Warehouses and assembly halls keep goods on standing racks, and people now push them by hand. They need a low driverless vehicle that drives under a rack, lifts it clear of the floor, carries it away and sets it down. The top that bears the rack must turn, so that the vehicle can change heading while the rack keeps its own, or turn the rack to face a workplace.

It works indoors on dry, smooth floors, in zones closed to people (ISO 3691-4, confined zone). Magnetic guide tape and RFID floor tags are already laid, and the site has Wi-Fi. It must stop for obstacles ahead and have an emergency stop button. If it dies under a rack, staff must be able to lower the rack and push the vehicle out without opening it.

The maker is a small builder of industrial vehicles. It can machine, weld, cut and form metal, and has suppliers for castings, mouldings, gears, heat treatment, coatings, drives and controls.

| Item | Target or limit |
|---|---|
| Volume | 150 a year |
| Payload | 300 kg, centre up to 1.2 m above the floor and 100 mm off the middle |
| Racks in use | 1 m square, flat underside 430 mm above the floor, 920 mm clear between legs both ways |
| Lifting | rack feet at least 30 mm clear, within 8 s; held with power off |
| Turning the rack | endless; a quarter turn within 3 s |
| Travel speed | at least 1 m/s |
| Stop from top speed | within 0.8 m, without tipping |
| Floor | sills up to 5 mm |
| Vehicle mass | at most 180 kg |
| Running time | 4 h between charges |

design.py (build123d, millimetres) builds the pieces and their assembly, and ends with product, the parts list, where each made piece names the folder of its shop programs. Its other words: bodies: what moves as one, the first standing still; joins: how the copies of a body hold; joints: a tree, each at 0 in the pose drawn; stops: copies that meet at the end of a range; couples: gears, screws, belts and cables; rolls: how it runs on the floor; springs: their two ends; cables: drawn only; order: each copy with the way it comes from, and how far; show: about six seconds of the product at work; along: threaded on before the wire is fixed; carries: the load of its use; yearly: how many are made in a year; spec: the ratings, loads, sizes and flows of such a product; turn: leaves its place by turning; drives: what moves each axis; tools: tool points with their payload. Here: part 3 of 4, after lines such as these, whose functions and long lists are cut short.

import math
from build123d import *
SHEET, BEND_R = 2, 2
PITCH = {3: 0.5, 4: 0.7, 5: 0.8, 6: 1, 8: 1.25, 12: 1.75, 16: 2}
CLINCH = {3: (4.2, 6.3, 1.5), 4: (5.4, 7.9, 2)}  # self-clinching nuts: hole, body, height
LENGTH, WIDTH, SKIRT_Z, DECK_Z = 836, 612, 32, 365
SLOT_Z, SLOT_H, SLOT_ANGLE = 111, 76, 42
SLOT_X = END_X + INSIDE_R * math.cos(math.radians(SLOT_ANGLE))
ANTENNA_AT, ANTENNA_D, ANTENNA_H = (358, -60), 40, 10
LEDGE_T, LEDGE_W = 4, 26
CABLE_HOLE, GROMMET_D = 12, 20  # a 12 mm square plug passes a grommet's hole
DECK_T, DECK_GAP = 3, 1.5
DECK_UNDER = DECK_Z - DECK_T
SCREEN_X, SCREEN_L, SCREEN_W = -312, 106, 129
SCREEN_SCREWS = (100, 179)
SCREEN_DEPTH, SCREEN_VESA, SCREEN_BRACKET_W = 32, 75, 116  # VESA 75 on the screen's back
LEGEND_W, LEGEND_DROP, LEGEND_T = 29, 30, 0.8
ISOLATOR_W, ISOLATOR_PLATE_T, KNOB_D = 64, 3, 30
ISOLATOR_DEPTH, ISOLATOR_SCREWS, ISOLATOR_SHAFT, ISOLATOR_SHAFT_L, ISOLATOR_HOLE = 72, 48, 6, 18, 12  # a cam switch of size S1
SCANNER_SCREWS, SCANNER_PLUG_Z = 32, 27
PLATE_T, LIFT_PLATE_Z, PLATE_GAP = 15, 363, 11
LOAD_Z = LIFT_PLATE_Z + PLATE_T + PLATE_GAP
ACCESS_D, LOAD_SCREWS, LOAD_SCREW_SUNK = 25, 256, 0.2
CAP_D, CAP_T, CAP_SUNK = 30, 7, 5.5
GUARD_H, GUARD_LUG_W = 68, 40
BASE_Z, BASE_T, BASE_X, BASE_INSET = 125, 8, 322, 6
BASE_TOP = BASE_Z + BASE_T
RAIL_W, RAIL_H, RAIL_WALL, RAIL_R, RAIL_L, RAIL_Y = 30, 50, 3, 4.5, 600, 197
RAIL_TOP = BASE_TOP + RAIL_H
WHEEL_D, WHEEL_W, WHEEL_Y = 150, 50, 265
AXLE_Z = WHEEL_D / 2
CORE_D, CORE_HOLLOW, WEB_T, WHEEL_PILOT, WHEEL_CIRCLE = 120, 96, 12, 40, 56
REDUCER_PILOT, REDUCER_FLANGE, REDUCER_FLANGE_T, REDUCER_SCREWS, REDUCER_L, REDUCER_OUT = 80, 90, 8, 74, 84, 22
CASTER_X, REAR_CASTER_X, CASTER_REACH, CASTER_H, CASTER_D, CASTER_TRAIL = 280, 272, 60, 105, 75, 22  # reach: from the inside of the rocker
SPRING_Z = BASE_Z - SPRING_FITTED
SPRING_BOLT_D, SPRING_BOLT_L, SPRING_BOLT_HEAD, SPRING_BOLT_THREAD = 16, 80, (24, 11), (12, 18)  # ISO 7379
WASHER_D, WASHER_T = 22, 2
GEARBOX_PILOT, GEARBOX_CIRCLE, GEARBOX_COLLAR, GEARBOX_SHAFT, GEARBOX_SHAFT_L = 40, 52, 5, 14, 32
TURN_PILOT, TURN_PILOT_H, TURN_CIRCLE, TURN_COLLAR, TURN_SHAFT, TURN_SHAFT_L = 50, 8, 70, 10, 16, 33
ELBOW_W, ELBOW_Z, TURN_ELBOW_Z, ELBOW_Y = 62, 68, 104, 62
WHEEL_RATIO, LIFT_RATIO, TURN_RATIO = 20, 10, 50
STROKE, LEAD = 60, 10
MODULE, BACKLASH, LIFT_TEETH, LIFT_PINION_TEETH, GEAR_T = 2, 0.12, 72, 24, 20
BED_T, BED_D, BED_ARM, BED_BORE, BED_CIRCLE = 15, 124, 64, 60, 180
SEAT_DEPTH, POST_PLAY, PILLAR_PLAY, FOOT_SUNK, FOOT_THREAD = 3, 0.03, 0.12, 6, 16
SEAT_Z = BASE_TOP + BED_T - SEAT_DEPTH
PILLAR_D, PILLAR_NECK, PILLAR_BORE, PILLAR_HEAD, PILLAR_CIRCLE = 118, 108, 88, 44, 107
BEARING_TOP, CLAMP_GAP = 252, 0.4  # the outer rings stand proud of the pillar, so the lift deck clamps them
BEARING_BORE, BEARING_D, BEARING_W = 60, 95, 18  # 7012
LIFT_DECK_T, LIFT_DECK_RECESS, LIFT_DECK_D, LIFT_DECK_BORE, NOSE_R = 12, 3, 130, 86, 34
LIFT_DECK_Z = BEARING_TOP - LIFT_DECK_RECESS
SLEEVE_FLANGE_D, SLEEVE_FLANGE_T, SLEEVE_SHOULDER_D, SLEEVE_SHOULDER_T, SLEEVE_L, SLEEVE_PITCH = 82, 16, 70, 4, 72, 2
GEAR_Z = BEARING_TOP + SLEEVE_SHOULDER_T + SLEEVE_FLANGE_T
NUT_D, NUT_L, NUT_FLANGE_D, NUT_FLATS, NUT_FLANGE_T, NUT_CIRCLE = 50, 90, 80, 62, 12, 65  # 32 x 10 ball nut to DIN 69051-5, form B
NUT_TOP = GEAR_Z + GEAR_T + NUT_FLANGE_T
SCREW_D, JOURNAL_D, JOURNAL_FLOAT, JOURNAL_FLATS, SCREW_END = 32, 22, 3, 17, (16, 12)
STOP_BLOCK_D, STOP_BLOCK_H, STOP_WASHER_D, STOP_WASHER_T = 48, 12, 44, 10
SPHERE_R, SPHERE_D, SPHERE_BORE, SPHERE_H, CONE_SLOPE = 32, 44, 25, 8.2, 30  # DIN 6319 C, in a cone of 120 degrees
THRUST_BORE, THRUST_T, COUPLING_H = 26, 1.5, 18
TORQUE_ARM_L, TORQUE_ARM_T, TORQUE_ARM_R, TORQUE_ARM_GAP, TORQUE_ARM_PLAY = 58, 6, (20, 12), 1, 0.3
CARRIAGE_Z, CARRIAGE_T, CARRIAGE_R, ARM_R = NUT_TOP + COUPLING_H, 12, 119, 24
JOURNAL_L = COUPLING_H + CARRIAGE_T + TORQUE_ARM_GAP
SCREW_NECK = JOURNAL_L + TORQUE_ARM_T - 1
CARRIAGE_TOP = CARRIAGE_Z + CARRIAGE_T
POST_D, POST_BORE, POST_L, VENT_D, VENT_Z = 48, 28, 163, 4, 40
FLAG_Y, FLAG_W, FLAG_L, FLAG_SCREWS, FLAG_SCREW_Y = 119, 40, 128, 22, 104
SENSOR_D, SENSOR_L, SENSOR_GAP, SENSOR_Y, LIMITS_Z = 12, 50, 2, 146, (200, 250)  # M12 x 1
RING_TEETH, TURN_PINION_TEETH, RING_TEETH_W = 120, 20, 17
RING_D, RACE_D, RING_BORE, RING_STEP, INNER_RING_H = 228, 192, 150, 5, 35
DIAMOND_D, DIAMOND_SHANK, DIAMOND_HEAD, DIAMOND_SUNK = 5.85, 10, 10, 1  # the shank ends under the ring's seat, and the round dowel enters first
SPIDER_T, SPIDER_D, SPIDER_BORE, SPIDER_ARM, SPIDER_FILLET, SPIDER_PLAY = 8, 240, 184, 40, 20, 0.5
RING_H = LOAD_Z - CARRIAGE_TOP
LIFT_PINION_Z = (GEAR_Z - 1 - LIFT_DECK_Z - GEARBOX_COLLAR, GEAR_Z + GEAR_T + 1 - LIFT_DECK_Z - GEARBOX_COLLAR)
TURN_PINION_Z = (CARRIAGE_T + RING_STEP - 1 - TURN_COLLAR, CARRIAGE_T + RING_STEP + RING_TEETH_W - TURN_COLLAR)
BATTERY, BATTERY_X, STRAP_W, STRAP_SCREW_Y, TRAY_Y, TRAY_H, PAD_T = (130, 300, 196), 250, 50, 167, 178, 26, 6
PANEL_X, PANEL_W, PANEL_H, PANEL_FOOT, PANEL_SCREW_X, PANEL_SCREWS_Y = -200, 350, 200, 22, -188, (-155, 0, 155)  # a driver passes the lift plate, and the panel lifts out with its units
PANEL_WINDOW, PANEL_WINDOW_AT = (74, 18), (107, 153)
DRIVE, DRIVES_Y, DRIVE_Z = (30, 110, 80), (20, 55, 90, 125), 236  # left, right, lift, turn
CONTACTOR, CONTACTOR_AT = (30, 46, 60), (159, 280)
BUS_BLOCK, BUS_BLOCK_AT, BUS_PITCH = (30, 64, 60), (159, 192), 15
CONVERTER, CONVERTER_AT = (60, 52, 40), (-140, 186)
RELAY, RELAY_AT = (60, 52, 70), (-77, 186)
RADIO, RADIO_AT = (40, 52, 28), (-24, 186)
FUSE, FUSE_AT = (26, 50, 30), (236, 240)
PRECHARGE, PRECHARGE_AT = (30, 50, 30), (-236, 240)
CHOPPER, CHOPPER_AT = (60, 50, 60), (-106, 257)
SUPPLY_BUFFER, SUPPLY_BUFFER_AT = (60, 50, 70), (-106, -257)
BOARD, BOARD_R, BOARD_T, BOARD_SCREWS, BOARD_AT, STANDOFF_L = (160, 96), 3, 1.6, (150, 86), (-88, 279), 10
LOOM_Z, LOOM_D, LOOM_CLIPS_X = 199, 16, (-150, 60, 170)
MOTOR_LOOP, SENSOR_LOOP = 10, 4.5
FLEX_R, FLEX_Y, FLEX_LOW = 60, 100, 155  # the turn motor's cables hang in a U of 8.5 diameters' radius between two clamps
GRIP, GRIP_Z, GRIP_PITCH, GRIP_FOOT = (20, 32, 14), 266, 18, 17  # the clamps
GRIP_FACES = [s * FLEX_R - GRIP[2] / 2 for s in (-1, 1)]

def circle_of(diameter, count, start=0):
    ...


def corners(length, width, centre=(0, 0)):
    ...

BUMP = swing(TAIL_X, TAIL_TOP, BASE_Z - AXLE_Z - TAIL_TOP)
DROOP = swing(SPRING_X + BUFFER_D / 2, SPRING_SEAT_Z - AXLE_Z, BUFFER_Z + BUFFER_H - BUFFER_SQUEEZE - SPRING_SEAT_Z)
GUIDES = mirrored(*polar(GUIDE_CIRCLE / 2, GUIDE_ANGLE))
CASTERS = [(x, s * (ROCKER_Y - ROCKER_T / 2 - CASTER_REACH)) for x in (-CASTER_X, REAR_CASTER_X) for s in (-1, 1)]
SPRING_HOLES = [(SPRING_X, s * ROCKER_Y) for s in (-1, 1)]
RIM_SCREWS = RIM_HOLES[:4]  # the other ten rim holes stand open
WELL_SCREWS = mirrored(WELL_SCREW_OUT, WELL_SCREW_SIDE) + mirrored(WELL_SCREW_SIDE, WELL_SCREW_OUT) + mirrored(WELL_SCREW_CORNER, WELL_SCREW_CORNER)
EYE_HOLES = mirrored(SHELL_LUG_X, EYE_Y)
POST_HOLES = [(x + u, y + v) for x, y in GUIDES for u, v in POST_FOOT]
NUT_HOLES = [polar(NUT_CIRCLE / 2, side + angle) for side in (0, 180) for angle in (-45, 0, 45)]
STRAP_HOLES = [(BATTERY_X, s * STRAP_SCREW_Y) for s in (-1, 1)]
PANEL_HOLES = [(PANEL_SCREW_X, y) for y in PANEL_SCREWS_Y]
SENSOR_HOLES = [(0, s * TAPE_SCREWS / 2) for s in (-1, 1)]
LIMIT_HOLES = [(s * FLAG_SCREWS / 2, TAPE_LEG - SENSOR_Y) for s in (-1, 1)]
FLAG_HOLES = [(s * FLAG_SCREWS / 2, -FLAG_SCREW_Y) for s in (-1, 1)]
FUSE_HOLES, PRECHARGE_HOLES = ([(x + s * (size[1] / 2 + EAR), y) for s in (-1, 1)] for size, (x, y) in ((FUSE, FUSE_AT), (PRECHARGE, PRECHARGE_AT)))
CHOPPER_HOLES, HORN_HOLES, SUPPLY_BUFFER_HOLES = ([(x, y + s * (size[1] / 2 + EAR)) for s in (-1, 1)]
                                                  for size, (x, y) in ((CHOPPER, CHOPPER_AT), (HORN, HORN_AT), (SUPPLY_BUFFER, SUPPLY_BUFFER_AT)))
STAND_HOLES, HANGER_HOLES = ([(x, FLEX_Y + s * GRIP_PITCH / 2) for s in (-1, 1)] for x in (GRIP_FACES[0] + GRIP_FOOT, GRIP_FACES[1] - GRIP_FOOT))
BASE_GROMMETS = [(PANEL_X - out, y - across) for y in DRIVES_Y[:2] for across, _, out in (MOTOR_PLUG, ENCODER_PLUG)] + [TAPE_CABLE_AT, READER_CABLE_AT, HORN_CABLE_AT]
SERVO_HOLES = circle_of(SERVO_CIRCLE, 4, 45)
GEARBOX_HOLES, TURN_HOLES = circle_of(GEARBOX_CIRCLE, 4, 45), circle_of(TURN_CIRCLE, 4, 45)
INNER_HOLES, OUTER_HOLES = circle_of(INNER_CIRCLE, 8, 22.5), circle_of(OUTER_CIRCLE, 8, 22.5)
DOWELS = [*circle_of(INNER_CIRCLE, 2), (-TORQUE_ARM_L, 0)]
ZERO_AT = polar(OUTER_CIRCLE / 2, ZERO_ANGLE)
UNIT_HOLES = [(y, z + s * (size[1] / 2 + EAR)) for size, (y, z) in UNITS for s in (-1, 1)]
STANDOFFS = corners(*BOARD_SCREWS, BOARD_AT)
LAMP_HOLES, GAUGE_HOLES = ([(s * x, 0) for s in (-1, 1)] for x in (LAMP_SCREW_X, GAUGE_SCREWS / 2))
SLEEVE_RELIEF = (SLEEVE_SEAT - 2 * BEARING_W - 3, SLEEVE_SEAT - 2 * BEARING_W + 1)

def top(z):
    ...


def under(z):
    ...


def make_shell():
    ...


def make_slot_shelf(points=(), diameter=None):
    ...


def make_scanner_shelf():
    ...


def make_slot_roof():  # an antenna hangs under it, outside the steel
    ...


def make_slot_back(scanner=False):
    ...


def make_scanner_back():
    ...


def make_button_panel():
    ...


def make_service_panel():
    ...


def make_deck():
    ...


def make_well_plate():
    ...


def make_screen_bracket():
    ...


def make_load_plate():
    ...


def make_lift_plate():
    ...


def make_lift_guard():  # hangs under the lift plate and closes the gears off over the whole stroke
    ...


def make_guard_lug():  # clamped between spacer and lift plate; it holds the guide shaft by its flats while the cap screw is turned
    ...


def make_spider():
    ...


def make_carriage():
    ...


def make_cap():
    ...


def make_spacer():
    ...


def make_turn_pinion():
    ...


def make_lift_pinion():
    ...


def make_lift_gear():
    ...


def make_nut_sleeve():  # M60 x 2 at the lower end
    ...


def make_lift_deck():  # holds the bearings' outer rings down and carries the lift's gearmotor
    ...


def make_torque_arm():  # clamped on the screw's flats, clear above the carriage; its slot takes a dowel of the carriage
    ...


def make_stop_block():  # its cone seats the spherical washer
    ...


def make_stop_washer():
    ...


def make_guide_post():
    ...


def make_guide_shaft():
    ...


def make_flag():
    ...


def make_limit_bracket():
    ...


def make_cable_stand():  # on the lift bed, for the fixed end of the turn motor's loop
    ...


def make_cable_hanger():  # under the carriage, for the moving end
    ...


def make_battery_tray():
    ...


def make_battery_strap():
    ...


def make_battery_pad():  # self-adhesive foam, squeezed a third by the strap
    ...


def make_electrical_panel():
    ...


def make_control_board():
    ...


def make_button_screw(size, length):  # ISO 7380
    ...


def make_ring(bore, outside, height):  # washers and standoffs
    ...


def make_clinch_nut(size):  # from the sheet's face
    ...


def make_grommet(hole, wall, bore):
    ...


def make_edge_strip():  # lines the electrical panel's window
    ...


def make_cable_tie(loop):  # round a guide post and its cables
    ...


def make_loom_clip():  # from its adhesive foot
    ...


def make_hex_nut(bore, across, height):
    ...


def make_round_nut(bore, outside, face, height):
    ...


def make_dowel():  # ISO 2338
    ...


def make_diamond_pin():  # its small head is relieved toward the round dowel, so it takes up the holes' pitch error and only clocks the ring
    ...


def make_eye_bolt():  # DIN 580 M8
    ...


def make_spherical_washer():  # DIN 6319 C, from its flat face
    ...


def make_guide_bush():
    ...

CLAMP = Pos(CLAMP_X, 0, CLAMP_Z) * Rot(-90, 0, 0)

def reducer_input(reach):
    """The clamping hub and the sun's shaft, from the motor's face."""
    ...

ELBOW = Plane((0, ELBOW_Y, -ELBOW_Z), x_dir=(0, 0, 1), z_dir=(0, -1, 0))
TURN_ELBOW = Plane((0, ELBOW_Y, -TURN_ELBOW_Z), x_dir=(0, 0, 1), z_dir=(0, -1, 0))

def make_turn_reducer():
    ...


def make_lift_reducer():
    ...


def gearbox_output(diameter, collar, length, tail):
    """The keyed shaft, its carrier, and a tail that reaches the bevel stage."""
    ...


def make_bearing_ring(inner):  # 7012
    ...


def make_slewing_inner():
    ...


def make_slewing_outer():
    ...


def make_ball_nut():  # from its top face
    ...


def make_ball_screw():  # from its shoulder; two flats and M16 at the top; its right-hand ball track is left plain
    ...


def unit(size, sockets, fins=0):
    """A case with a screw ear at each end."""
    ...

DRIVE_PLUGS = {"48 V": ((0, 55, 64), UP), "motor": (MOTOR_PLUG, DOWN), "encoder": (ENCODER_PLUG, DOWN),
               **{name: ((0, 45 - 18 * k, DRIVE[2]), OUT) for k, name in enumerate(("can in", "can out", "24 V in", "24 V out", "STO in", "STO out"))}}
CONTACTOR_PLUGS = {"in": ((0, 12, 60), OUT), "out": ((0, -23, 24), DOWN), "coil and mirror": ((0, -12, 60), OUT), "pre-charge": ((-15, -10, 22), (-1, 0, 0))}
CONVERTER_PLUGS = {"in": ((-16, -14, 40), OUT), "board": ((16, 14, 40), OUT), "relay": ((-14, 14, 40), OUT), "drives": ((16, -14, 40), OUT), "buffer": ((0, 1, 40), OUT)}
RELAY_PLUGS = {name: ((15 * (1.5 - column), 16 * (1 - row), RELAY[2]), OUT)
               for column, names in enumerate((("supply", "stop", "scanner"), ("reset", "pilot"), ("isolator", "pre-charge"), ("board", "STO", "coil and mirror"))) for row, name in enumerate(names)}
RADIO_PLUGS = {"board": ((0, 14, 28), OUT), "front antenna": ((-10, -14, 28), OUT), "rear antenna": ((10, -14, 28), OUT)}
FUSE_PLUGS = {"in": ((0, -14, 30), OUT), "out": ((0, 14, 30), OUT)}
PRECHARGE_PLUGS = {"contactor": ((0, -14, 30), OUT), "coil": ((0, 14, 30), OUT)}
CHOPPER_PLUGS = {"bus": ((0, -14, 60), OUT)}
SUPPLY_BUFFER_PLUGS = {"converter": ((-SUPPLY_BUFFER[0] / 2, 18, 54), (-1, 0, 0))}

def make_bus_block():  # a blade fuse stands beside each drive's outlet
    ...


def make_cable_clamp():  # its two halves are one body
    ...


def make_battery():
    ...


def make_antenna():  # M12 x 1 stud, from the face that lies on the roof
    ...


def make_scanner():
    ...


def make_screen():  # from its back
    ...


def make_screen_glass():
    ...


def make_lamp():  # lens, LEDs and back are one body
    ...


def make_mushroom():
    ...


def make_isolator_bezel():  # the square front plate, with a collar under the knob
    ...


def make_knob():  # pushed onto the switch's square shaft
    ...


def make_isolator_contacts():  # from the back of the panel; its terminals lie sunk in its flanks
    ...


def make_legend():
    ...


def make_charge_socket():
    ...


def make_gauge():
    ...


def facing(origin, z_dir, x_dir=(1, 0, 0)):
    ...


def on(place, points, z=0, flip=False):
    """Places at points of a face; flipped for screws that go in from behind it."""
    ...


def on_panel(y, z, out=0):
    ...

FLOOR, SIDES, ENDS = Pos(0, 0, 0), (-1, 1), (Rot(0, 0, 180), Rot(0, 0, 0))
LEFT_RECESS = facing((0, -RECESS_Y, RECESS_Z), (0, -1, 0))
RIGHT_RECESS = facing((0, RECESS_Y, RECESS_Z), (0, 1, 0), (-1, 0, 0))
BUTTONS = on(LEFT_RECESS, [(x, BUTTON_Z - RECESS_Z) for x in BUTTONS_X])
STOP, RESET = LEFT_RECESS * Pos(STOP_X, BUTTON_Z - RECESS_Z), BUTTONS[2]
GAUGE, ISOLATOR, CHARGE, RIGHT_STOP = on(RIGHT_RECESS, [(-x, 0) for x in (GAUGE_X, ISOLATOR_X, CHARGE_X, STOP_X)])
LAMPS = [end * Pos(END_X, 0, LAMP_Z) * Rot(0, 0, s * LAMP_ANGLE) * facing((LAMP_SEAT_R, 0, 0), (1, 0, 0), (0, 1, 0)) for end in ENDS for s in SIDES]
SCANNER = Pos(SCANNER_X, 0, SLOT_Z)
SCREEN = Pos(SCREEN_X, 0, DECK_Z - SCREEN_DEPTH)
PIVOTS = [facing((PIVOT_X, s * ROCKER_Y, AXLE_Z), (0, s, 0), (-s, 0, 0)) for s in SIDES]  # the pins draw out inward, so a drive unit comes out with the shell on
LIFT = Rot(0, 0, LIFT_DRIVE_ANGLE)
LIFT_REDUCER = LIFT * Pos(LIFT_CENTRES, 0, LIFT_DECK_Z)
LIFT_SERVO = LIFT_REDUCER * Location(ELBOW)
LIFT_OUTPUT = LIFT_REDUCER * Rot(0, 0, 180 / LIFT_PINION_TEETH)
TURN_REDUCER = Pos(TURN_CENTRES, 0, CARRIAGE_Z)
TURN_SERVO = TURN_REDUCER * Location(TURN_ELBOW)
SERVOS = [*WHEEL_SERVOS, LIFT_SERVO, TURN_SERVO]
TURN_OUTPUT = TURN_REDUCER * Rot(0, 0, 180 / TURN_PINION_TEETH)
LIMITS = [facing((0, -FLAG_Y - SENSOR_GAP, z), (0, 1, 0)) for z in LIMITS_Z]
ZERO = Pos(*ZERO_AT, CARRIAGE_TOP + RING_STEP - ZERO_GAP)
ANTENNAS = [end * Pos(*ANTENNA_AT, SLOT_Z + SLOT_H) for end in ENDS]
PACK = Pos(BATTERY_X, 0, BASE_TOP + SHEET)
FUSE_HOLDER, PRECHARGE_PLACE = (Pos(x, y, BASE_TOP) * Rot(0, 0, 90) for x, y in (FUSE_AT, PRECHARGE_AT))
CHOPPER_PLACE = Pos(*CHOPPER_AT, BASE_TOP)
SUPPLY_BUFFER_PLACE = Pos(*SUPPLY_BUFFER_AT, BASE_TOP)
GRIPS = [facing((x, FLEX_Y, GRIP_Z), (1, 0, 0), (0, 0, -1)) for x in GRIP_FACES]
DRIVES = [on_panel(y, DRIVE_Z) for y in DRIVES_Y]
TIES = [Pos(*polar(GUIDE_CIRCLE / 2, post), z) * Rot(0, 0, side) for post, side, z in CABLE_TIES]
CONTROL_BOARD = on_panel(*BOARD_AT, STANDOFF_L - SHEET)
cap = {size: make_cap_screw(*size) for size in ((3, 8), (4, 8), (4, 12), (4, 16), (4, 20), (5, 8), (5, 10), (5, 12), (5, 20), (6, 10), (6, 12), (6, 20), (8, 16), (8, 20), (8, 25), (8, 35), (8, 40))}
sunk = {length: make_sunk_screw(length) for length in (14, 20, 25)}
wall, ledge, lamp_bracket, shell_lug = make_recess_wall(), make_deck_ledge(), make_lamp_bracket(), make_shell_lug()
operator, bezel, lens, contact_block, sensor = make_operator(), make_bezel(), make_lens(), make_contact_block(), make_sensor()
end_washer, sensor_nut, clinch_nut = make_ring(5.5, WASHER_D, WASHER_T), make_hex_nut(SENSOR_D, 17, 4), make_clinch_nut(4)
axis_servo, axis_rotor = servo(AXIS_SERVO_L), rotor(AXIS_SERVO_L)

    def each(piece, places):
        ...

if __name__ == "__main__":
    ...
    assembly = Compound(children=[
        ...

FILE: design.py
        *each(make_bearing_ring(False), [Pos(0, 0, BEARING_TOP - k * BEARING_W) for k in (1, 2)]),  # Lift bearing outer
        LIFT * Pos(0, 0, GEAR_Z) * make_nut_sleeve(),  # Nut sleeve-1
        Pos(0, 0, BEARING_TOP - 2 * BEARING_W - 11) * make_round_nut(BEARING_BORE, 80, 73, 11),  # Bearing nut-1
        LIFT * Pos(0, 0, LIFT_DECK_Z) * make_lift_deck(),  # Lift deck-1
        *each(cap[5, 20], on(LIFT, circle_of(PILLAR_CIRCLE, 6, 30), LIFT_DECK_Z + LIFT_DECK_T)),  # Lift deck screw
        LIFT_REDUCER * make_lift_reducer(),  # Lift reducer-1
        LIFT_OUTPUT * gearbox_output(GEARBOX_SHAFT, GEARBOX_COLLAR, GEARBOX_SHAFT_L, ELBOW_Z),  # Lift reducer output-1
        LIFT_SERVO * reducer_input(ELBOW_Y - 5),  # Lift reducer input-1
        LIFT_SERVO * axis_servo,  # Lift motor-1
        LIFT_SERVO * axis_rotor,  # Lift motor rotor-1
        *each(make_button_screw(5, 20), on(LIFT_REDUCER, GEARBOX_HOLES, LIFT_DECK_T) + on(TURN_REDUCER, TURN_HOLES, CARRIAGE_T)),  # Reducer screw
        LIFT_OUTPUT * Pos(0, 0, GEARBOX_COLLAR) * make_lift_pinion(),  # Lift pinion-1
        *each(end_washer, [LIFT_OUTPUT * Pos(0, 0, GEARBOX_COLLAR + LIFT_PINION_Z[1]), TURN_OUTPUT * Pos(0, 0, TURN_COLLAR + TURN_PINION_Z[1])]),  # Pinion washer
        LIFT_OUTPUT * Pos(0, 0, GEARBOX_COLLAR + LIFT_PINION_Z[1] + WASHER_T) * make_button_screw(5, 25),  # Lift pinion screw-1
        LIFT * Pos(0, 0, GEAR_Z) * make_lift_gear(),  # Lift gear-1
        LIFT * Pos(0, 0, NUT_TOP) * make_ball_nut(),  # Ball nut-1
        *each(cap[8, 40], on(LIFT, NUT_HOLES, NUT_TOP)),  # Ball nut screw
        Pos(0, 0, NUT_TOP) * make_ball_screw(),  # Ball screw-1
        Pos(0, 0, NUT_TOP - NUT_L - STROKE - STOP_WASHER_T) * make_stop_washer(),  # Stop washer-1
        Pos(0, 0, NUT_TOP - NUT_L - STROKE - STOP_WASHER_T) * Rot(180, 0, 0) * cap[8, 25],  # Stop washer screw-1
        Pos(0, 0, NUT_TOP) * make_stop_block(),  # Stop block-1
        Pos(0, 0, CARRIAGE_Z - THRUST_T) * make_spherical_washer(),  # Spherical washer-1
        *each(make_guide_post(), on(FLOOR, GUIDES, SEAT_Z)),  # Guide post
        *each(cap[5, 20], on(FLOOR, POST_HOLES, BASE_TOP + FOOT_SUNK, True)),  # Post screw
        *each(make_guide_bush(), on(FLOOR, GUIDES, SEAT_Z + POST_L)),  # Guide bush
        *each(make_guide_shaft(), on(FLOOR, GUIDES, CARRIAGE_Z)),  # Guide shaft
        Pos(0, -SENSOR_Y, BASE_TOP) * Rot(0, 0, -90) * make_limit_bracket(),  # Limit bracket-1
        *each(cap[5, 10], on(FLOOR, LIMIT_HOLES, BASE_TOP + SHEET)),  # Limit bracket screw
        *each(sensor, LIMITS),  # Limit sensor
        *each(sensor_nut, [place * Pos(0, 0, FLAG_Y + SENSOR_GAP - SENSOR_Y - z) for place in LIMITS for z in (0, SHEET + 4)]),  # Limit sensor nut

        Pos(0, 0, CARRIAGE_Z) * make_carriage(),  # Carriage-1
        Pos(0, 0, CARRIAGE_Z - THRUST_T) * make_ring(THRUST_BORE, SPHERE_D, THRUST_T),  # Thrust washer-1
        Pos(0, 0, NUT_TOP + JOURNAL_L) * ENDS[0] * make_torque_arm(),  # Torque arm-1
        Pos(*DOWELS[2], CARRIAGE_Z + 1) * make_dowel(),  # Arm dowel-1
        Pos(0, 0, NUT_TOP + JOURNAL_L + TORQUE_ARM_T) * make_hex_nut(SCREW_END[0], 24, 8),  # Carriage nut-1
        Pos(GRIP_FACES[0], FLEX_Y, BASE_TOP + BED_T) * make_cable_stand(),  # Cable stand-1
        Pos(GRIP_FACES[1], FLEX_Y, CARRIAGE_Z) * make_cable_hanger(),  # Cable hanger-1
        *each(cap[5, 12], on(FLOOR, STAND_HOLES, BASE_TOP + BED_T + SHEET) + on(FLOOR, HANGER_HOLES, CARRIAGE_Z - SHEET, True)),  # Cable bracket screw
        *each(make_cable_clamp(), GRIPS),  # Cable clamp
        *each(clinch_nut, [place * Pos(0, 0, -SHEET) * Rot(180, 0, 0) for place in GRIPS]),  # Cable clamp nut
        *each(cap[4, 20], [place * Pos(0, 0, GRIP[2]) for place in GRIPS]),  # Cable clamp screw
        Pos(0, -FLAG_Y, CARRIAGE_Z) * Rot(0, 0, -90) * make_flag(),  # Flag-1
        *each(cap[5, 12], on(FLOOR, FLAG_HOLES, CARRIAGE_Z - SHEET, True)),  # Flag screw
        ZERO * sensor,  # Zero sensor-1
        Pos(*ZERO_AT, CARRIAGE_Z - 4) * sensor_nut,  # Zero sensor nut-1
        TURN_REDUCER * make_turn_reducer(),  # Turn reducer-1
        TURN_OUTPUT * gearbox_output(TURN_SHAFT, TURN_COLLAR, TURN_SHAFT_L, TURN_ELBOW_Z),  # Turn reducer output-1
        TURN_SERVO * reducer_input(ELBOW_Y - 5),  # Turn reducer input-1
        TURN_SERVO * axis_servo,  # Turn motor-1
        TURN_SERVO * axis_rotor,  # Turn motor rotor-1
        TURN_OUTPUT * Pos(0, 0, TURN_COLLAR) * make_turn_pinion(),  # Turn pinion-1
        TURN_OUTPUT * Pos(0, 0, TURN_COLLAR + TURN_PINION_Z[1] + WASHER_T) * make_button_screw(5, 16),  # Turn pinion screw-1
        Pos(*DOWELS[0], CARRIAGE_Z + 2) * make_dowel(),  # Ring dowel-1
        Pos(*DOWELS[1], CARRIAGE_TOP - DIAMOND_SUNK - DIAMOND_SHANK) * make_diamond_pin(),  # Diamond pin-1
        Pos(0, 0, CARRIAGE_TOP) * make_slewing_inner(),  # Slewing ring inner-1
        Pos(0, 0, CARRIAGE_TOP + RING_STEP) * make_slewing_outer(),  # Slewing ring outer-1
        *each(cap[8, 35], on(FLOOR, INNER_HOLES, CARRIAGE_TOP + INNER_RING_H - 10)),  # Ring screw
        *each(make_spacer(), on(FLOOR, GUIDES, CARRIAGE_TOP)),  # Spacer
        Pos(0, 0, LIFT_PLATE_Z - GUARD_H) * make_lift_guard(),  # Lift guard-1
        *each(make_guard_lug(), [Pos(x, y, LIFT_PLATE_Z - LEDGE_T) * ENDS[y > 0] for x, y in GUIDES]),  # Guard lug
        Pos(0, 0, LIFT_PLATE_Z) * make_lift_plate(),  # Lift plate-1
        *each(make_cap(), on(FLOOR, GUIDES, LIFT_PLATE_Z + PLATE_T - CAP_SUNK)),  # Cap
        *each(sunk[25], on(FLOOR, GUIDES, LIFT_PLATE_Z + PLATE_T - CAP_SUNK + CAP_T)),  # Cap screw
        Pos(0, 0, LOAD_Z) * make_spider(),  # Spider-1
        *each(sunk[20], on(FLOOR, OUTER_HOLES, LOAD_Z + SPIDER_T)),  # Spider screw
        Pos(0, 0, LOAD_Z) * make_load_plate(),  # Load plate-1
        *each(sunk[14], on(FLOOR, corners(LOAD_SCREWS, LOAD_SCREWS), LOAD_Z + PLATE_T - LOAD_SCREW_SUNK)),  # Load plate screw

        Pos(BATTERY_X, 0, BASE_TOP) * make_battery_tray(),  # Battery tray-1
        PACK * make_battery(),  # Battery-1
        PACK * Pos(0, 0, BATTERY[2]) * make_battery_pad(),  # Battery pad-1

        PACK * Rot(0, 0, 90) * make_battery_strap(),  # Battery strap-1
        *each(cap[6, 12], on(FLOOR, STRAP_HOLES, BASE_TOP + 2 * SHEET)),  # Strap screw
        FUSE_HOLDER * unit(FUSE, FUSE_PLUGS),  # Fuse holder-1
        *each(cap[4, 8], on(FLOOR, FUSE_HOLES, BASE_TOP + SHEET)),  # Fuse holder screw
        PRECHARGE_PLACE * unit(PRECHARGE, PRECHARGE_PLUGS),  # Pre-charge unit-1
        CHOPPER_PLACE * unit(CHOPPER, CHOPPER_PLUGS, 5),  # Brake chopper-1
        SUPPLY_BUFFER_PLACE * unit(SUPPLY_BUFFER, SUPPLY_BUFFER_PLUGS),  # Supply buffer-1
        *each(cap[4, 8], on(FLOOR, PRECHARGE_HOLES + CHOPPER_HOLES + SUPPLY_BUFFER_HOLES, BASE_TOP + SHEET)),  # Base unit screw
        Pos(PANEL_X, 0, BASE_TOP) * make_electrical_panel(),  # Electrical panel-1
        on_panel(*PANEL_WINDOW_AT, -SHEET) * make_edge_strip(),  # Edge strip-1
        TIES[0] * make_cable_tie(MOTOR_LOOP),  # Motor cable tie-1
        TIES[1] * make_cable_tie(SENSOR_LOOP),  # Sensor cable tie-1
        *each(make_loom_clip(), [Pos(x, s * RAIL_Y, RAIL_TOP) for s in SIDES for x in LOOM_CLIPS_X]),  # Loom clip
        *each(cap[6, 10], on(FLOOR, PANEL_HOLES, BASE_TOP + SHEET)),  # Panel screw
        *each(unit(DRIVE, DRIVE_PLUGS, 5), DRIVES),  # Servo drive
        on_panel(*CONTACTOR_AT) * unit(CONTACTOR, CONTACTOR_PLUGS),  # Contactor-1
        on_panel(*BUS_BLOCK_AT) * make_bus_block(),  # Bus block-1
        on_panel(*CONVERTER_AT) * unit(CONVERTER, CONVERTER_PLUGS, 3),  # Converter-1
        on_panel(*RELAY_AT) * unit(RELAY, RELAY_PLUGS),  # Safety relay-1
        on_panel(*RADIO_AT) * unit(RADIO, RADIO_PLUGS),  # Radio-1
        *each(clinch_nut, [on_panel(y, z, -SHEET) * Rot(180, 0, 0) for y, z in UNIT_HOLES]),  # Unit nut
        *each(cap[4, 8], [on_panel(y, z, SHEET) for y, z in UNIT_HOLES]),  # Unit screw
        *each(make_ring(3, CLINCH[3][0], STANDOFF_L), [on_panel(y, z, -SHEET) for y, z in STANDOFFS]),  # Standoff
        CONTROL_BOARD * make_control_board(),  # Control board-1
        *each(cap[3, 8], on(CONTROL_BOARD, corners(*BOARD_SCREWS), BOARD_T)),  # Board screw

        make_shell(),  # Shell-1
        ENDS[0] * Pos(0, 0, SLOT_Z - SHEET) * make_scanner_shelf(),  # Scanner shelf-1
        Pos(0, 0, SLOT_Z - SHEET) * make_slot_shelf(),  # Slot shelf-1
        *each(make_slot_roof(), [end * Pos(0, 0, SLOT_Z + SLOT_H) for end in ENDS]),  # Slot roof
        ENDS[0] * facing((SLOT_X - SHEET, 0, SLOT_Z), (1, 0, 0), (0, 1, 0)) * make_scanner_back(),  # Scanner back-1
        facing((SLOT_X - SHEET, 0, SLOT_Z), (1, 0, 0), (0, 1, 0)) * make_slot_back(),  # Slot back-1
        *each(wall, [LEFT_RECESS, RIGHT_RECESS]),  # Recess wall
        LEFT_RECESS * make_button_panel(),  # Button panel-1
        RIGHT_RECESS * make_service_panel(),  # Service panel-1
        *each(lamp_bracket, LAMPS),  # Lamp bracket
        *each(shell_lug, [Pos(x, y, BASE_TOP) * ENDS[y > 0] for x, y in EYE_HOLES]),  # Shell lug
        *each(ledge, [end * Pos(0, 0, DECK_UNDER - LEDGE_T) for end in ENDS]),  # Deck ledge
        *each(make_eye_bolt(), on(FLOOR, EYE_HOLES, BASE_TOP + LEDGE_T)),  # Eye bolt
        *each(make_lamp(), LAMPS),  # Lamp
        *each(clinch_nut, [place for lamp in LAMPS for place in on(lamp, LAMP_HOLES, -SHEET, True)]),  # Lamp nut
        *each(cap[4, 16], [place for lamp in LAMPS for place in on(lamp, LAMP_HOLES, 10)]),  # Lamp screw
        facing((-SLOT_X, 0, SLOT_Z + SCANNER_PLUG_Z), (1, 0, 0), (0, 1, 0)) * make_grommet(GROMMET_D, SHEET, 5),  # Scanner grommet-1
        SCANNER * make_scanner(),  # Laser scanner-1
        *each(cap[3, 8], on(SCANNER, corners(SCANNER_SCREWS, SCANNER_SCREWS), -SHEET, True)),  # Scanner screw
        *each(make_antenna(), ANTENNAS),  # Antenna
        *each(sensor_nut, [place * Pos(0, 0, SHEET) for place in ANTENNAS]),  # Antenna nut
        *each(make_legend(), BUTTONS),  # Legend plate
        *each(operator, [place * Pos(0, 0, LEGEND_T) for place in BUTTONS]),  # Button body
        *each(bezel, [place * Pos(0, 0, LEGEND_T) for place in BUTTONS]),  # Button bezel
        BUTTONS[0] * Pos(0, 0, LEGEND_T) * lens,  # Green lens-1
        BUTTONS[1] * Pos(0, 0, LEGEND_T) * lens,  # Red lens-1
        BUTTONS[2] * Pos(0, 0, LEGEND_T) * lens,  # Yellow lens-1
        BUTTONS[3] * Pos(0, 0, LEGEND_T) * lens,  # White lens-1
        *each(contact_block, [place * Pos(0, 0, -SHEET) for place in BUTTONS if place is not RESET]),  # Button contacts
        RESET * Pos(0, 0, -SHEET) * contact_block,  # Reset contacts-1
        *each(operator, [STOP, RIGHT_STOP]),  # Stop button body
        *each(make_mushroom(), [STOP, RIGHT_STOP]),  # Stop button head
        *each(contact_block, [place * Pos(0, 0, -SHEET) for place in (STOP, RIGHT_STOP)]),  # Stop contacts
        ISOLATOR * make_isolator_bezel(),  # Isolator bezel-1
        ISOLATOR * make_knob(),  # Isolator knob-1
        ISOLATOR * Pos(0, 0, -SHEET) * make_isolator_contacts(),  # Isolator contacts-1
        *each(make_button_screw(4, 12), on(ISOLATOR, corners(ISOLATOR_SCREWS, ISOLATOR_SCREWS), ISOLATOR_PLATE_T)),  # Isolator screw
        CHARGE * make_charge_socket(),  # Charge socket-1
        CHARGE * Pos(0, 0, -SHEET - 5) * make_hex_nut(22, 27, 5),  # Charge socket nut-1
        GAUGE * make_gauge(),  # Battery gauge-1
        *each(make_clinch_nut(3), on(GAUGE, GAUGE_HOLES, -SHEET, True)),  # Gauge nut
        *each(cap[3, 8], on(GAUGE, GAUGE_HOLES, 4)),  # Gauge screw

        Pos(0, 0, DECK_UNDER) * make_deck(),  # Deck-1
        Pos(0, 0, DECK_UNDER - DECK_T) * make_well_plate(),  # Well plate-1
        *each(clinch_nut, on(FLOOR, WELL_SCREWS, DECK_UNDER - DECK_T, True)),  # Well nut
        Pos(SCREEN_X, 0, DECK_UNDER) * Rot(0, 0, 90) * make_screen_bracket(),  # Screen bracket-1
        *each(clinch_nut, on(FLOOR, corners(*SCREEN_SCREWS, (SCREEN_X, 0)), DECK_UNDER - SHEET, True)),  # Screen nut
        SCREEN * make_screen(),  # Screen-1
        SCREEN * make_screen_glass(),  # Screen glass-1
        *each(cap[4, 8], on(SCREEN, corners(SCREEN_VESA, SCREEN_VESA), -SHEET, True)),  # Screen screw
        *each(cap[4, 8], on(FLOOR, WELL_SCREWS + corners(*SCREEN_SCREWS, (SCREEN_X, 0)) + RIM_SCREWS, DECK_Z)),  # Deck screw
    ])


# ======== The product
STEEL, DC01, GALVANISED, TURNING, ALUMINIUM, GEAR_STEEL = "mild steel S235", "steel DC01", "galvanised steel DX51D", "free-cutting steel 11SMnPb30", "aluminium 6061-T6", "case-hardening steel 16MnCr5"
ORANGE, GREY, ZINC, BLACKENED, BLACK = "#e8921c paint", "dark grey paint", "zinc steel", "blackened steel", "black plastic"
MADE = {
    (DC01, ORANGE): ["Shell", "Slot shelf", "Slot roof", "Scanner shelf", "Slot back", "Scanner back", "Recess wall", "Button panel", "Service panel", "Lamp bracket", "Deck", "Well plate"],
    (STEEL, ORANGE): ["Deck ledge", "Shell lug"],
    (STEEL, GREY): ["Base plate", "Side rail", "Cross rail", "Pivot lug", "Outer lug", "Caster pad", "Guard lug"],
    (DC01, GREY): ["Wheel arch", "Lift guard"],
    (STEEL, BLACKENED): ["Rocker", "Spring seat", "Rocker hub", "Caster arm", "Lift bed", "Pillar", "Guide post", "Spider"],
    (STEEL, ZINC): ["Lift deck", "Carriage", "Torque arm", "Pin keeper"],
    (TURNING, ZINC): ["Spacer", "Cap", "Stop block"],
    ("alloy steel 42CrMo4", BLACKENED): ["Pivot pin", "Nut sleeve", "Stop washer"],
    (GEAR_STEEL, "steel"): ["Lift gear", "Lift pinion", "Turn pinion"],
    ("hardened shaft steel", "steel"): ["Guide shaft"],
    ("spring steel", "steel"): ["Rocker spring"],
    (GALVANISED, ZINC): ["Screen bracket", "Tape bracket", "Limit bracket", "Flag", "Cable stand", "Cable hanger", "Battery tray", "Battery strap", "Electrical panel"],
    (ALUMINIUM, "anodised aluminium"): ["Load plate", "Lift plate"],
    ("foam", "black rubber"): ["Battery pad"],
    ("FR4", "green plastic"): ["Control board"],
}
STANDARD = {  # screws and lock nuts on the drives, the casters and the lift are set with thread-locker
    "ISO4762 M3x8": ["Board screw", "Scanner screw", "Gauge screw"], "CLINCH M3": ["Gauge nut"], "CLINCH M4": ["Unit nut", "Lamp nut", "Screen nut", "Well nut", "Cable clamp nut"],
    "ISO4762 M4x8": ["Tape sensor screw", "Fuse holder screw", "Base unit screw", "Screen screw", "Deck screw", "Unit screw", "Horn screw"], "ISO4762 M4x12": ["Clamp screw"], "ISO4762 M4x16": ["Motor screw", "Lamp screw"], "ISO4762 M4x20": ["Cable clamp screw"],
    "ISO4762 M5x8": ["Tape bracket screw"], "ISO4762 M5x10": ["Limit bracket screw"], "ISO4762 M5x12": ["Flag screw", "Pivot screw", "Cable bracket screw"], "ISO4762 M5x20": ["Lift deck screw", "Pillar screw", "Post screw"],
    "ISO4762 M6x10": ["Panel screw"], "ISO4762 M6x12": ["Strap screw"], "ISO4762 M6x20": ["Wheel reducer screw"],
    "ISO4762 M8x16": ["Caster screw"], "ISO4762 M8x20": ["Bed screw"],
    "ISO4762 M8x25": ["Wheel screw", "Stop washer screw"], "ISO4762 M8x35": ["Ring screw"], "ISO4762 M8x40": ["Ball nut screw"],
    "ISO7380 M4x12": ["Isolator screw"], "ISO7380 M5x16": ["Turn pinion screw"], "ISO7380 M5x20": ["Reducer screw"], "ISO7380 M5x25": ["Lift pinion screw"],
    "ISO10642 M8x14": ["Load plate screw"], "ISO10642 M8x20": ["Spider screw"], "ISO10642 M8x25": ["Cap screw"],
    "ISO2338 6x20": ["Ring dowel", "Arm dowel"], "STANDOFF M3x10": ["Standoff"], "ISO4035 M12": ["Shoulder screw nut"], "ISO4035 M16": ["Carriage nut"], "ISO7089 M16": ["Buffer washer"],
}


def threads(points, size, start, end, plane=Plane.XY, pitch=None, male=False):
    return [{"male": male, "d": size, "pitch": pitch or PITCH[size], "from": tuple(plane.from_local_coords((x, y, start))), "to": tuple(plane.from_local_coords((x, y, end)))} for x, y in points]


def bought(name, finish, grams, *thread_lists, material="steel"):
    return {"bought": name, "finish": finish, "material": material, "grams": grams, "threads": [thread for some in thread_lists for thread in some]}


AXIS = [(0, 0)]
CASTER = "twin-wheel swivel castor 75 mm, 250 kg"
WHEEL = "polyurethane drive wheel 150 x 50 on an iron core"
WHEEL_MOTOR = "servo motor 48 V 400 W, 1.27 N m, 3000 rpm, with 24 V brake and absolute multi-turn encoder"
AXIS_MOTOR = "servo motor 48 V 200 W, 0.64 N m, 3000 rpm, with 24 V brake and absolute multi-turn encoder"
WHEEL_GEARS = "planetary reducer 20:1 with flange output, 80 N m"
LIFT_GEARS = "right-angle planetary reducer 10:1, size 60"
TURN_GEARS = "right-angle planetary reducer 50:1, size 60, 40 N m, 64 N m peak, output on taper rollers for 3200 N radial"
BEARING = "angular-contact ball bearing 7012 2RS, 60 x 95 x 18"
BALL_SCREW = "ball screw 32 x 10 with DIN 69051-5 flanged nut and wipers, ends machined"
SLEWING = "four-point slewing bearing 244 x 150 x 55, sealed, 120 hardened outside teeth, module 2"
PUSH_BUTTON = "push button 22 mm, lit, 24 V"
STOP_BUTTON = "emergency stop button 22 mm with 40 mm head"
TOUCH_SCREEN = "touch screen 4.3 inch, 24 V 4 W, RS-485"
PROXIMITY = bought("inductive proximity sensor M12, 24 V 0.2 W, 4 mm", "chrome", 30, threads(AXIS, SENSOR_D, 0, -SENSOR_L, pitch=1, male=True), material="brass")
PROXIMITY_NUT = bought("sensor nut M12 x 1", "chrome", 4, threads(AXIS, SENSOR_D, 0, 4, pitch=1), material="brass")
CABLE_TIE = bought("cable tie 4.8 x 200", BLACK, 1, material="PA6")
BARREL = threads(AXIS, 22, 0, -18, pitch=1.5, male=True)
RING_NUT = threads(AXIS, 22, 0, -18, pitch=1.5)
HUB_THREAD = threads(AXIS, 4, -0.75, -13, Plane(CLAMP))
BOUGHT = {
    "Caster plate": bought(CASTER, ZINC, 450), "Caster fork": bought(CASTER, ZINC, 550), "Caster wheels": bought(CASTER, BLACK, 400, material="polyurethane"),
    "Wheel core": bought(WHEEL, GREY, 1950, material="cast iron"), "Tyre": bought(WHEEL, "#8fa61a plastic", 380, material="polyurethane"),
    "Wheel motor": bought(WHEEL_MOTOR, "black paint", 1400, material="aluminium"), "Wheel motor rotor": bought(WHEEL_MOTOR, "steel", 450),
    "Lift motor": bought(AXIS_MOTOR, "black paint", 1050, material="aluminium"), "Lift motor rotor": bought(AXIS_MOTOR, "steel", 330),
    "Turn motor": bought(AXIS_MOTOR, "black paint", 1050, material="aluminium"), "Turn motor rotor": bought(AXIS_MOTOR, "steel", 330),
    "Wheel reducer": bought(WHEEL_GEARS, "aluminium", 1550, threads(SERVO_HOLES, 4, 0, 12, top(-REDUCER_L))),
    "Wheel reducer output": bought(WHEEL_GEARS, "steel", 1100, threads(circle_of(WHEEL_CIRCLE, 6), 8, REDUCER_OUT, REDUCER_OUT - 16)),
    "Wheel reducer input": bought(WHEEL_GEARS, "steel", 190, HUB_THREAD),
    "Lift reducer": bought(LIFT_GEARS, "aluminium", 1300, threads(GEARBOX_HOLES, 5, 0, -11), threads(SERVO_HOLES, 4, 0, 12, ELBOW)),
    "Lift reducer output": bought(LIFT_GEARS, "steel", 290, threads(AXIS, 5, 0, -14, top(GEARBOX_SHAFT_L))), "Lift reducer input": bought(LIFT_GEARS, "steel", 190, HUB_THREAD),
    "Turn reducer": bought(TURN_GEARS, "aluminium", 1650, threads(TURN_HOLES, 5, 0, -11), threads(SERVO_HOLES, 4, 0, 12, TURN_ELBOW)),
    "Turn reducer output": bought(TURN_GEARS, "steel", 350, threads(AXIS, 5, 0, -14, top(TURN_SHAFT_L))), "Turn reducer input": bought(TURN_GEARS, "steel", 190, HUB_THREAD),
    "Lift bearing inner": bought(BEARING, "steel", 210), "Lift bearing outer": bought(BEARING, "steel", 210),
    "Bearing nut": bought("lock nut KM12, M60 x 2", BLACKENED, 170, threads(AXIS, BEARING_BORE, 0, 11, pitch=SLEEVE_PITCH)),
    "Pivot bush": bought("self-lubricating flanged bush 16 x 22 x 20, bronze with graphite plugs", "bronze", 35, material="bronze"),
    "Guide bush": bought("self-lubricating flanged guide bush 25 x 32 x 80, bronze with graphite plugs", "bronze", 205, material="bronze"),
    "Shoulder screw": bought("shoulder screw ISO 7379, 16 x 80, M12", BLACKENED, 175, threads(AXIS, SPRING_BOLT_THREAD[0], 0, -SPRING_BOLT_THREAD[1], male=True)),
    "Buffer": bought("rubber buffer ring 30 x 10 for a 16 mm rod, 70 Shore A", "black rubber", 6, material="rubber NR"),
    "Ball nut": bought(BALL_SCREW, "steel", 1050),
    "Ball screw": bought(BALL_SCREW, "steel", 1000, threads(AXIS, 8, 0, -18, under(-NUT_L - STROKE)), threads(AXIS, SCREW_END[0], SCREW_NECK + SCREW_END[1], SCREW_NECK, male=True)),
    "Spherical washer": bought("spherical washer DIN 6319 C 25, hardened, flat face ground", "steel", 40), "Thrust washer": bought("steel-backed PTFE thrust washer 26 x 44 x 1.5", "steel", 11),
    "Slewing ring inner": bought(SLEWING, "steel", 2800),
    "Slewing ring outer": bought(SLEWING, "steel", 4700, threads(OUTER_HOLES, 8, 0, -17, top(RING_H - RING_STEP))),
    "Pinion washer": bought("large washer 5.5 x 22 x 2", ZINC, 6), "Diamond pin": bought("diamond locating pin 6 m6 x 20, head 5.85 g6 x 10, hardened and ground", "steel", 4),
    "Eye bolt": bought("lifting eye bolt DIN 580 M8, 140 kg", ZINC, 60, threads(AXIS, 8, 0, -13, male=True)),
    "Limit sensor": PROXIMITY, "Limit sensor nut": PROXIMITY_NUT,
    "Zero sensor": PROXIMITY | {"bought": "inductive proximity sensor M12, flush, 24 V 0.2 W, range 2 mm"}, "Zero sensor nut": PROXIMITY_NUT,
    "Tape sensor": bought("magnetic tape guide sensor, 24 V 2 W, RS-485", BLACK, 250, threads(SENSOR_HOLES, 4, 0, -9), material="aluminium"),
    "Tag reader": bought("RFID reader for floor tags, 24 V 2 W, RS-485", BLACK, 150, threads(SENSOR_HOLES, 4, 0, -9), material="ABS"),
    "Laser scanner": bought("obstacle laser scanner, not safety-rated, with eight sets of stop and warning fields and PNP outputs, 24 V 4 W", BLACK, 200, threads(corners(SCANNER_SCREWS, SCANNER_SCREWS), 3, 0, 8), material="aluminium"),
    "Battery": bought("LiFePO4 battery pack 48 V 25 Ah, 75 A peak, with protection (BMS) and its RS-485 port, thermistor and two sunk handles", "#28507c paint", 13000),
    "Fuse holder": bought("bolt-down fuse holder with fuse 58 V 63 A", BLACK, 80, material="PA6"),
    "Servo drive": bought("servo drive 48 V, 12 A, 30 A peak, CANopen, with 24 V supply for logic and brake output, two-channel STO", "black paint", 400, material="aluminium"),
    "Contactor": bought("DC contactor 60 V 80 A with mirror contact, coil 24 V 2 W", "#d8d4c4 plastic", 220, material="PBT"),
    "Pre-charge unit": bought("pre-charge relay 60 V with resistor 33 ohm, coil 24 V 1 W", "aluminium", 90, material="aluminium"),
    "Brake chopper": bought("braking chopper 59 V with its resistor, 1500 J a stop", "aluminium", 300, material="aluminium"),
    "Supply buffer": bought("capacitor buffer 24 V, 4 A for 2 s", "aluminium", 350, material="aluminium"),
    "Bus block": bought("two-pole distribution block 60 V 80 A with four fused outlets, 2 x 30 A and 2 x 15 A", "#2c5cb4 plastic", 140, material="PA6"),
    "Converter": bought("fused DC-DC converter 48 V to 24 V, 5 A", "aluminium", 280, material="aluminium"),
    "Safety relay": bought("configurable two-channel safety relay with monitored manual reset, delayed outputs and speed monitor, 24 V 4 W", "#e6c414 plastic", 260, material="PA6"),
    "Radio": bought("Wi-Fi serial client with two antenna sockets, 24 V 2 W", "#50565c plastic", 90, material="ABS"),
    "Antenna": bought("Wi-Fi puck antenna with M12 stud and coaxial lead", BLACK, 25, threads(AXIS, SENSOR_D, 0, ANTENNA_H, pitch=1, male=True), material="ABS"), "Antenna nut": PROXIMITY_NUT,
    "Screen": bought(TOUCH_SCREEN, BLACK, 220, threads(corners(SCREEN_VESA, SCREEN_VESA), 4, 0, 9), material="ABS"),
    "Screen glass": bought(TOUCH_SCREEN, "#7f9fae plastic", 35, material="glass"),
    "Lamp": bought("LED marker lamp, red, 24 V 1 W", "#6e0c10 plastic", 70, material="PC"),
    "Horn": bought("electronic horn, 100 dB at 1 m, 24 V 1.5 W", BLACK, 60, material="ABS"),
    "Cable clamp": bought("twin cable clamp, 7 and 5 mm", BLACK, 9, material="PA6"),
    "Scanner grommet": bought("slit rubber grommet for a 20 mm hole in 2 mm sheet", "black rubber", 2, material="rubber EPDM"),
    "Base grommet": bought("slit rubber grommet for a 20 mm hole", "black rubber", 4, material="rubber EPDM"),
    "Edge strip": bought("rubber edge strip for 2 mm sheet", "black rubber", 3, material="rubber EPDM"),
    "Motor cable tie": CABLE_TIE, "Sensor cable tie": CABLE_TIE, "Loom clip": bought("self-adhesive cable clip, 16 mm", BLACK, 2, material="PA6"),
    "Legend plate": bought("legend plate for 22 mm buttons", "#c4c0b8 plastic", 1, material="aluminium"),
    "Button body": bought(PUSH_BUTTON, BLACK, 12, BARREL, material="PA6"), "Button bezel": bought(PUSH_BUTTON, "chrome", 8, material="zinc"),
    **{f"{colour} lens": bought(PUSH_BUTTON, f"{shade} plastic", 2, material="PC") for colour, shade in (("Green", "#0a9c46"), ("Red", "#8c0c20"), ("Yellow", "#cc9a08"), ("White", "#c4d8e4"))},
    "Button contacts": bought("contact block 1 NO with 24 V LED and ring nut", BLACK, 30, RING_NUT, material="PA6"),
    "Reset contacts": bought("contact block 2 NO with 24 V LED and ring nut", BLACK, 35, RING_NUT, material="PA6"),
    "Stop button body": bought(STOP_BUTTON, BLACK, 14, BARREL, material="PA6"), "Stop button head": bought(STOP_BUTTON, "#d42018 plastic", 12, material="PA6"),
    "Stop contacts": bought("contact block 2 NC with ring nut, 24 V", BLACK, 35, RING_NUT, material="PA6"),
    "Isolator bezel": bought("front plate 64 x 64, size S1", "chrome", 18, material="ABS"), "Isolator knob": bought("push-on knob for a 6 mm square shaft", "#7c1410 plastic", 12, material="PA6"),
    "Isolator contacts": bought("load-break cam switch 60 V DC 80 A, size S1, off, run, push and rescue, with auxiliary contacts", BLACK, 420,
                                threads(corners(ISOLATOR_SCREWS, ISOLATOR_SCREWS), 4, 0, -10), material="PA6"),
    "Charge socket": bought("charging socket 60 V 20 A, five poles, M22, with dust cap", "#a8a49c plastic", 45, threads(AXIS, 22, 0, -26, pitch=1.5, male=True), material="PA6"),
    "Charge socket nut": bought("panel nut M22 x 1.5", ZINC, 10, threads(AXIS, 22, 0, 5, pitch=1.5)),
    "Battery gauge": bought("battery gauge 48 V 0.5 W", BLACK, 30, material="ABS"),
}
PIECES = {name: {"folder": name.lower().replace(" ", "_"), "material": material, "finish": finish} for (material, finish), names in MADE.items() for name in names}
PIECES |= {name: {"bought": size} for size, names in STANDARD.items() for name in names} | BOUGHT
PIECES["Load plate screw"]["finish"] = PIECES["Cap screw"]["finish"] = ZINC
PIECES["Carriage"]["threads"] = threads([ZERO_AT], SENSOR_D, 0, CARRIAGE_T, pitch=1)
PIECES["Nut sleeve"]["threads"] = threads(AXIS, BEARING_BORE, -SLEEVE_L, SLEEVE_RELIEF[0], pitch=SLEEVE_PITCH, male=True)


def copies(name, last, first=1):
    return [f"{name}-{k}" for k in range(first, last + 1)]


def nth(name, k, count):
    """The k-th set of count copies."""
    return copies(name, k * count, (k - 1) * count + 1)


def one(*names, k=1):
    return [f"{name}-{k}" for name in names]


def way(place, x=0, y=0, z=1):
    return tuple(round(v, 6) for v in (place * Pos(x, y, z)).position - place.position)


def hinge(name, parent, place, **more):
    return {"name": name, "type": "hinge", "on": parent, "moves": name, "at": tuple(place.position), "axis": way(place), **more}


def put(names, source=None, travel=40):
    return {"put": names, "from": source, "travel": travel} if source else {"put": names}


def group(name, source, travel, *steps):
    return [{"group": name, "steps": list(steps)}, put([f"@{name}"], source, travel)]


ABOVE, BELOW, FRONT, REAR = (0, 0, 1), (0, 0, -1), (-1, 0, 0), (1, 0, 0)
WHEEL_SIDES = ((1, "left", -1), (2, "right", 1))
FOUR = range(1, 5)
ACROSS = Rot(-90, 0, 0)

BODIES = {"frame": ["Base plate-1"]}
JOINTS, JOINS, SPRINGS, COUPLES, STOPS, ORDER = [], [], [], [], [], []
for (k, side, s), pivot, spring in zip(WHEEL_SIDES, PIVOTS, SPRING_HOLES):
    BODIES[f"{side} rocker"] = (one("Rocker", "Rocker hub", "Caster arm", "Spring seat", "Caster plate", "Wheel reducer", "Wheel motor", k=k)
                                + nth("Pivot bush", k, 2) + nth("Caster screw", k, 4) + nth("Wheel reducer screw", k, 4) + nth("Motor screw", k, 4))
    BODIES[f"{side} wheel"] = one("Tyre", "Wheel core", "Wheel reducer output", k=k) + nth("Wheel screw", k, 6)
    BODIES[f"{side} rotor"] = one("Wheel motor rotor", "Wheel reducer input", "Clamp screw", k=k)
    axle = Pos(0, s * WHEEL_Y, AXLE_Z) * ACROSS
    JOINTS += [hinge(f"{side} rocker", "frame", Pos(pivot.position) * Rot(90, 0, 0), range=[DROOP, BUMP], holds_by="load"), hinge(f"{side} wheel", f"{side} rocker", axle), hinge(f"{side} rotor", f"{side} rocker", axle)]
    SPRINGS += [{"copy": f"Rocker spring-{k}", "from": ["frame", (*spring, BASE_Z)], "to": [f"{side} rocker", (*spring, SPRING_Z)]}]
    COUPLES += [{"follows": f"{side} rotor", "drive": f"{side} wheel", "ratio": WHEEL_RATIO, "between": one("Wheel reducer input", "Wheel reducer output", k=k), "unit": True}]
    STOPS += [{"joint": f"{side} rocker", "at": BUMP, "between": [f"Rocker-{k}", "Base plate-1"]}, {"joint": f"{side} rocker", "at": DROOP, "between": one("Spring seat", "Buffer", k=k)}]
    JOINS += [[name, f"Rocker-{k}", "weld"] for name in one("Rocker hub", "Caster arm", "Spring seat", k=k)] + [[name, f"Rocker hub-{k}", "press"] for name in nth("Pivot bush", k, 2)]
    JOINS += [[*one("Wheel motor rotor", "Wheel reducer input", k=k), "clamp"], [*one("Buffer", "Shoulder screw", k=k), "press"]]
for k, (carrier, (x, y)) in enumerate(zip(("left rocker", "right rocker", "frame", "frame"), CASTERS), 1):
    BODIES[f"caster {k}"], BODIES[f"caster wheel {k}"] = one("Caster fork", k=k), one("Caster wheels", k=k)
    JOINTS += [hinge(f"caster {k}", carrier, Pos(x, y, CASTER_H)), hinge(f"caster wheel {k}", f"caster {k}", Pos(x + CASTER_TRAIL, y, CASTER_D / 2) * ACROSS)]

BODIES |= {
    "carriage": one("Carriage", "Carriage nut", "Ball screw", "Stop washer", "Stop washer screw", "Stop block", "Spherical washer", "Thrust washer", "Torque arm", "Arm dowel", "Flag", "Zero sensor", "Zero sensor nut",
                    "Turn reducer", "Turn motor", "Ring dowel", "Diamond pin", "Slewing ring inner", "Lift plate", "Lift guard", "Cable hanger") + one("Cable clamp", "Cable clamp nut", "Cable clamp screw", k=2) + nth("Cable bracket screw", 2, 2)
    + [name for piece in ("Guide shaft", "Spacer", "Guard lug", "Cap", "Cap screw") for name in copies(piece, 4)] + copies("Flag screw", 2) + copies("Ring screw", 8) + nth("Reducer screw", 2, 4) + nth("Motor screw", 4, 4),
    "turn": one("Load plate", "Spider", "Slewing ring outer") + copies("Spider screw", 8) + copies("Load plate screw", 4),
    "turn pinion": one("Turn pinion", "Turn reducer output", "Turn pinion screw") + ["Pinion washer-2"],
    "turn rotor": one("Turn motor rotor", "Turn reducer input") + ["Clamp screw-4"],
    "lift nut": one("Lift gear", "Ball nut", "Nut sleeve", "Bearing nut") + copies("Lift bearing inner", 2) + copies("Ball nut screw", 6),
    "lift pinion": one("Lift pinion", "Lift reducer output", "Lift pinion screw", "Pinion washer"),
    "lift rotor": one("Lift motor rotor", "Lift reducer input") + ["Clamp screw-3"],
}
JOINTS += [
    {"name": "lift", "type": "slide", "on": "frame", "moves": "carriage", "at": (0, 0, CARRIAGE_Z), "axis": ABOVE, "range": [0, STROKE]},
    hinge("turn", "carriage", Pos(0, 0, LOAD_Z)), hinge("turn pinion", "carriage", TURN_REDUCER), hinge("turn rotor", "carriage", TURN_SERVO),
    hinge("lift nut", "frame", Pos(0, 0, BEARING_TOP)), hinge("lift pinion", "frame", LIFT_REDUCER), hinge("lift rotor", "frame", LIFT_SERVO),
]
COUPLES += [
    {"follows": "lift nut", "drive": "lift", "ratio": -360 / LEAD, "between": one("Ball nut", "Ball screw"), "unit": True},
    {"follows": "lift pinion", "drive": "lift nut", "ratio": -LIFT_TEETH / LIFT_PINION_TEETH, "between": one("Lift pinion", "Lift gear")},
    {"follows": "lift rotor", "drive": "lift pinion", "ratio": LIFT_RATIO, "between": one("Lift reducer input", "Lift reducer output"), "unit": True},
    {"follows": "turn pinion", "drive": "turn", "ratio": -RING_TEETH / TURN_PINION_TEETH, "between": one("Turn pinion", "Slewing ring outer")},
    {"follows": "turn rotor", "drive": "turn pinion", "ratio": TURN_RATIO, "between": one("Turn reducer input", "Turn reducer output"), "unit": True},
]
STOPS += [{"joint": "lift", "at": 0, "between": one("Stop block", "Ball nut")}, {"joint": "lift", "at": STROKE, "between": one("Stop washer", "Ball nut")}]

# MIG fillets on frame and rockers; TIG stitches on the shell, the arches and the guard
JOINS += [[name, "Base plate-1", "weld"] for name in copies("Wheel arch", 2) + copies("Side rail", 2) + copies("Cross rail", 2) + copies("Pivot lug", 2) + copies("Outer lug", 2) + copies("Caster pad", 2)]
JOINS += [[*one("Guide bush", "Guide post", k=k), "press"] for k in FOUR]
JOINS += [[name, "Shell-1", "weld"] for name in [*one("Scanner shelf", "Slot shelf"), *copies("Slot roof", 2), *copies("Recess wall", 2), *copies("Lamp bracket", 4), *copies("Shell lug", 4), *copies("Deck ledge", 2)]]
JOINS += [[a, b, "weld"] for a, b in (one("Scanner back", "Scanner shelf"), one("Scanner back", "Slot roof"), one("Slot back", "Slot shelf"), ("Slot back-1", "Slot roof-2"), one("Button panel", "Recess wall"), ("Service panel-1", "Recess wall-2"))]
JOINS += [[*one(f"{axis} motor rotor", f"{axis} reducer input"), "clamp"] for axis in ("Lift", "Turn")]
JOINS += [[name, "Carriage-1", "press"] for name in one("Ring dowel", "Diamond pin", "Arm dowel")] + [[*one("Thrust washer", "Carriage"), "glue"], [*one("Battery pad", "Battery"), "glue"]]
JOINS += [[name, "Electrical panel-1", "press"] for name in copies("Standoff", 4) + copies("Unit nut", len(UNIT_HOLES))] + [[name, "Screen bracket-1", "press"] for name in copies("Screen nut", 4)]
JOINS += [[name, f"Lamp bracket-{k}", "press"] for k in FOUR for name in nth("Lamp nut", k, 2)] + [[name, "Service panel-1", "press"] for name in copies("Gauge nut", 2)]
JOINS += [[name, "Well plate-1", "press"] for name in copies("Well nut", len(WELL_SCREWS))] + [[name, "Lift guard-1", "weld"] for name in copies("Guard lug", 4)]
JOINS += [["Cable clamp nut-1", "Cable stand-1", "press"], ["Cable clamp nut-2", "Cable hanger-1", "press"], [*one("Isolator knob", "Isolator contacts"), "press"]]
JOINS += [["Motor cable tie-1", "Guide post-2", "tie"], ["Sensor cable tie-1", "Guide post-3", "tie"]] + [[name, f"Side rail-{k}", "glue"] for k in (1, 2) for name in nth("Loom clip", k, len(LOOM_CLIPS_X))]

ORDER += [put(["Base plate-1"]), put(copies("Caster pad", 2) + copies("Pivot lug", 2) + copies("Outer lug", 2) + copies("Cross rail", 2), BELOW), put(copies("Side rail", 2), ABOVE), put(copies("Wheel arch", 2), ABOVE, 60)]
ORDER += [put(copies("Base grommet", len(BASE_GROMMETS)), ABOVE, 20), put(["Horn-1"], BELOW), put(copies("Horn screw", 2), BELOW)]
POSTS = [step for k in FOUR for step in group(f"post {k}", ABOVE, 40, put([f"Guide post-{k}"]), put([f"Guide bush-{k}"], ABOVE, 90))]
ORDER += group("lift bed", ABOVE, 70, put(["Lift bed-1"]), put(["Pillar-1"], ABOVE), *POSTS, put(copies("Pillar screw", 6) + copies("Post screw", 16), BELOW)) + [put(copies("Bed screw", 4), BELOW)]
for k, name in enumerate(("Tape sensor-1", "Tape sensor-2", "Tag reader-1"), 1):
    ORDER += group(f"floor sensor {k}", BELOW, 40, put([f"Tape bracket-{k}"]), put([name], BELOW), put(nth("Tape sensor screw", k, 2), ABOVE)) + [put(nth("Tape bracket screw", k, 2), BELOW)]
CASTER_STEPS = {k: [put(one("Caster plate", "Caster fork", "Caster wheels", k=k), BELOW), put(nth("Caster screw", k, 4), BELOW, 90)] for k in FOUR}
for k, side, s in WHEEL_SIDES:  # the spring goes in slack on the hanging rocker's seat, and its shoulder screw draws the tail up
    outside, inside = (0, s, 0), (0, -s, 0)
    ORDER += group(f"{side} rocker", BELOW, 130, put([f"Rocker-{k}"]), put([f"Rocker hub-{k}"], outside, 50), put([f"Caster arm-{k}"], ABOVE), put([f"Spring seat-{k}"], REAR),
                   put([f"Pivot bush-{2 * k - 1}"], inside), put([f"Pivot bush-{2 * k}"], outside), *CASTER_STEPS[k],
                   put(one("Wheel reducer", "Wheel reducer output", "Wheel reducer input", k=k), inside, 50), put(nth("Wheel reducer screw", k, 4), inside),
                   put(one("Wheel motor", "Wheel motor rotor", k=k), inside, 50), put(nth("Motor screw", k, 4), inside, 140), put([f"Clamp screw-{k}"], way(SERVOS[k - 1] * CLAMP)),
                   put(one("Wheel core", "Tyre", k=k), outside), put(nth("Wheel screw", k, 6), outside, 60))
    ORDER += [put([f"Pivot pin-{k}"], inside, 90), {"put": [f"Pin keeper-{k}"], "path": [(0, 0, 6), (0, -20 * s, 0)]},
              {"put": nth("Pivot screw", k, 2), "path": [(0, -20 * s, 0), (30, 0, 0), (0, 0, -110)]}, put([f"Rocker spring-{k}"], REAR)]
    ORDER += group(f"{side} buffer", BELOW, 110, put([f"Shoulder screw-{k}"]), put([f"Buffer washer-{k}"], ABOVE, 110), put([f"Buffer-{k}"], ABOVE, 110))
    ORDER += [put([f"Shoulder screw nut-{k}"], ABOVE), *CASTER_STEPS[k + 2]]
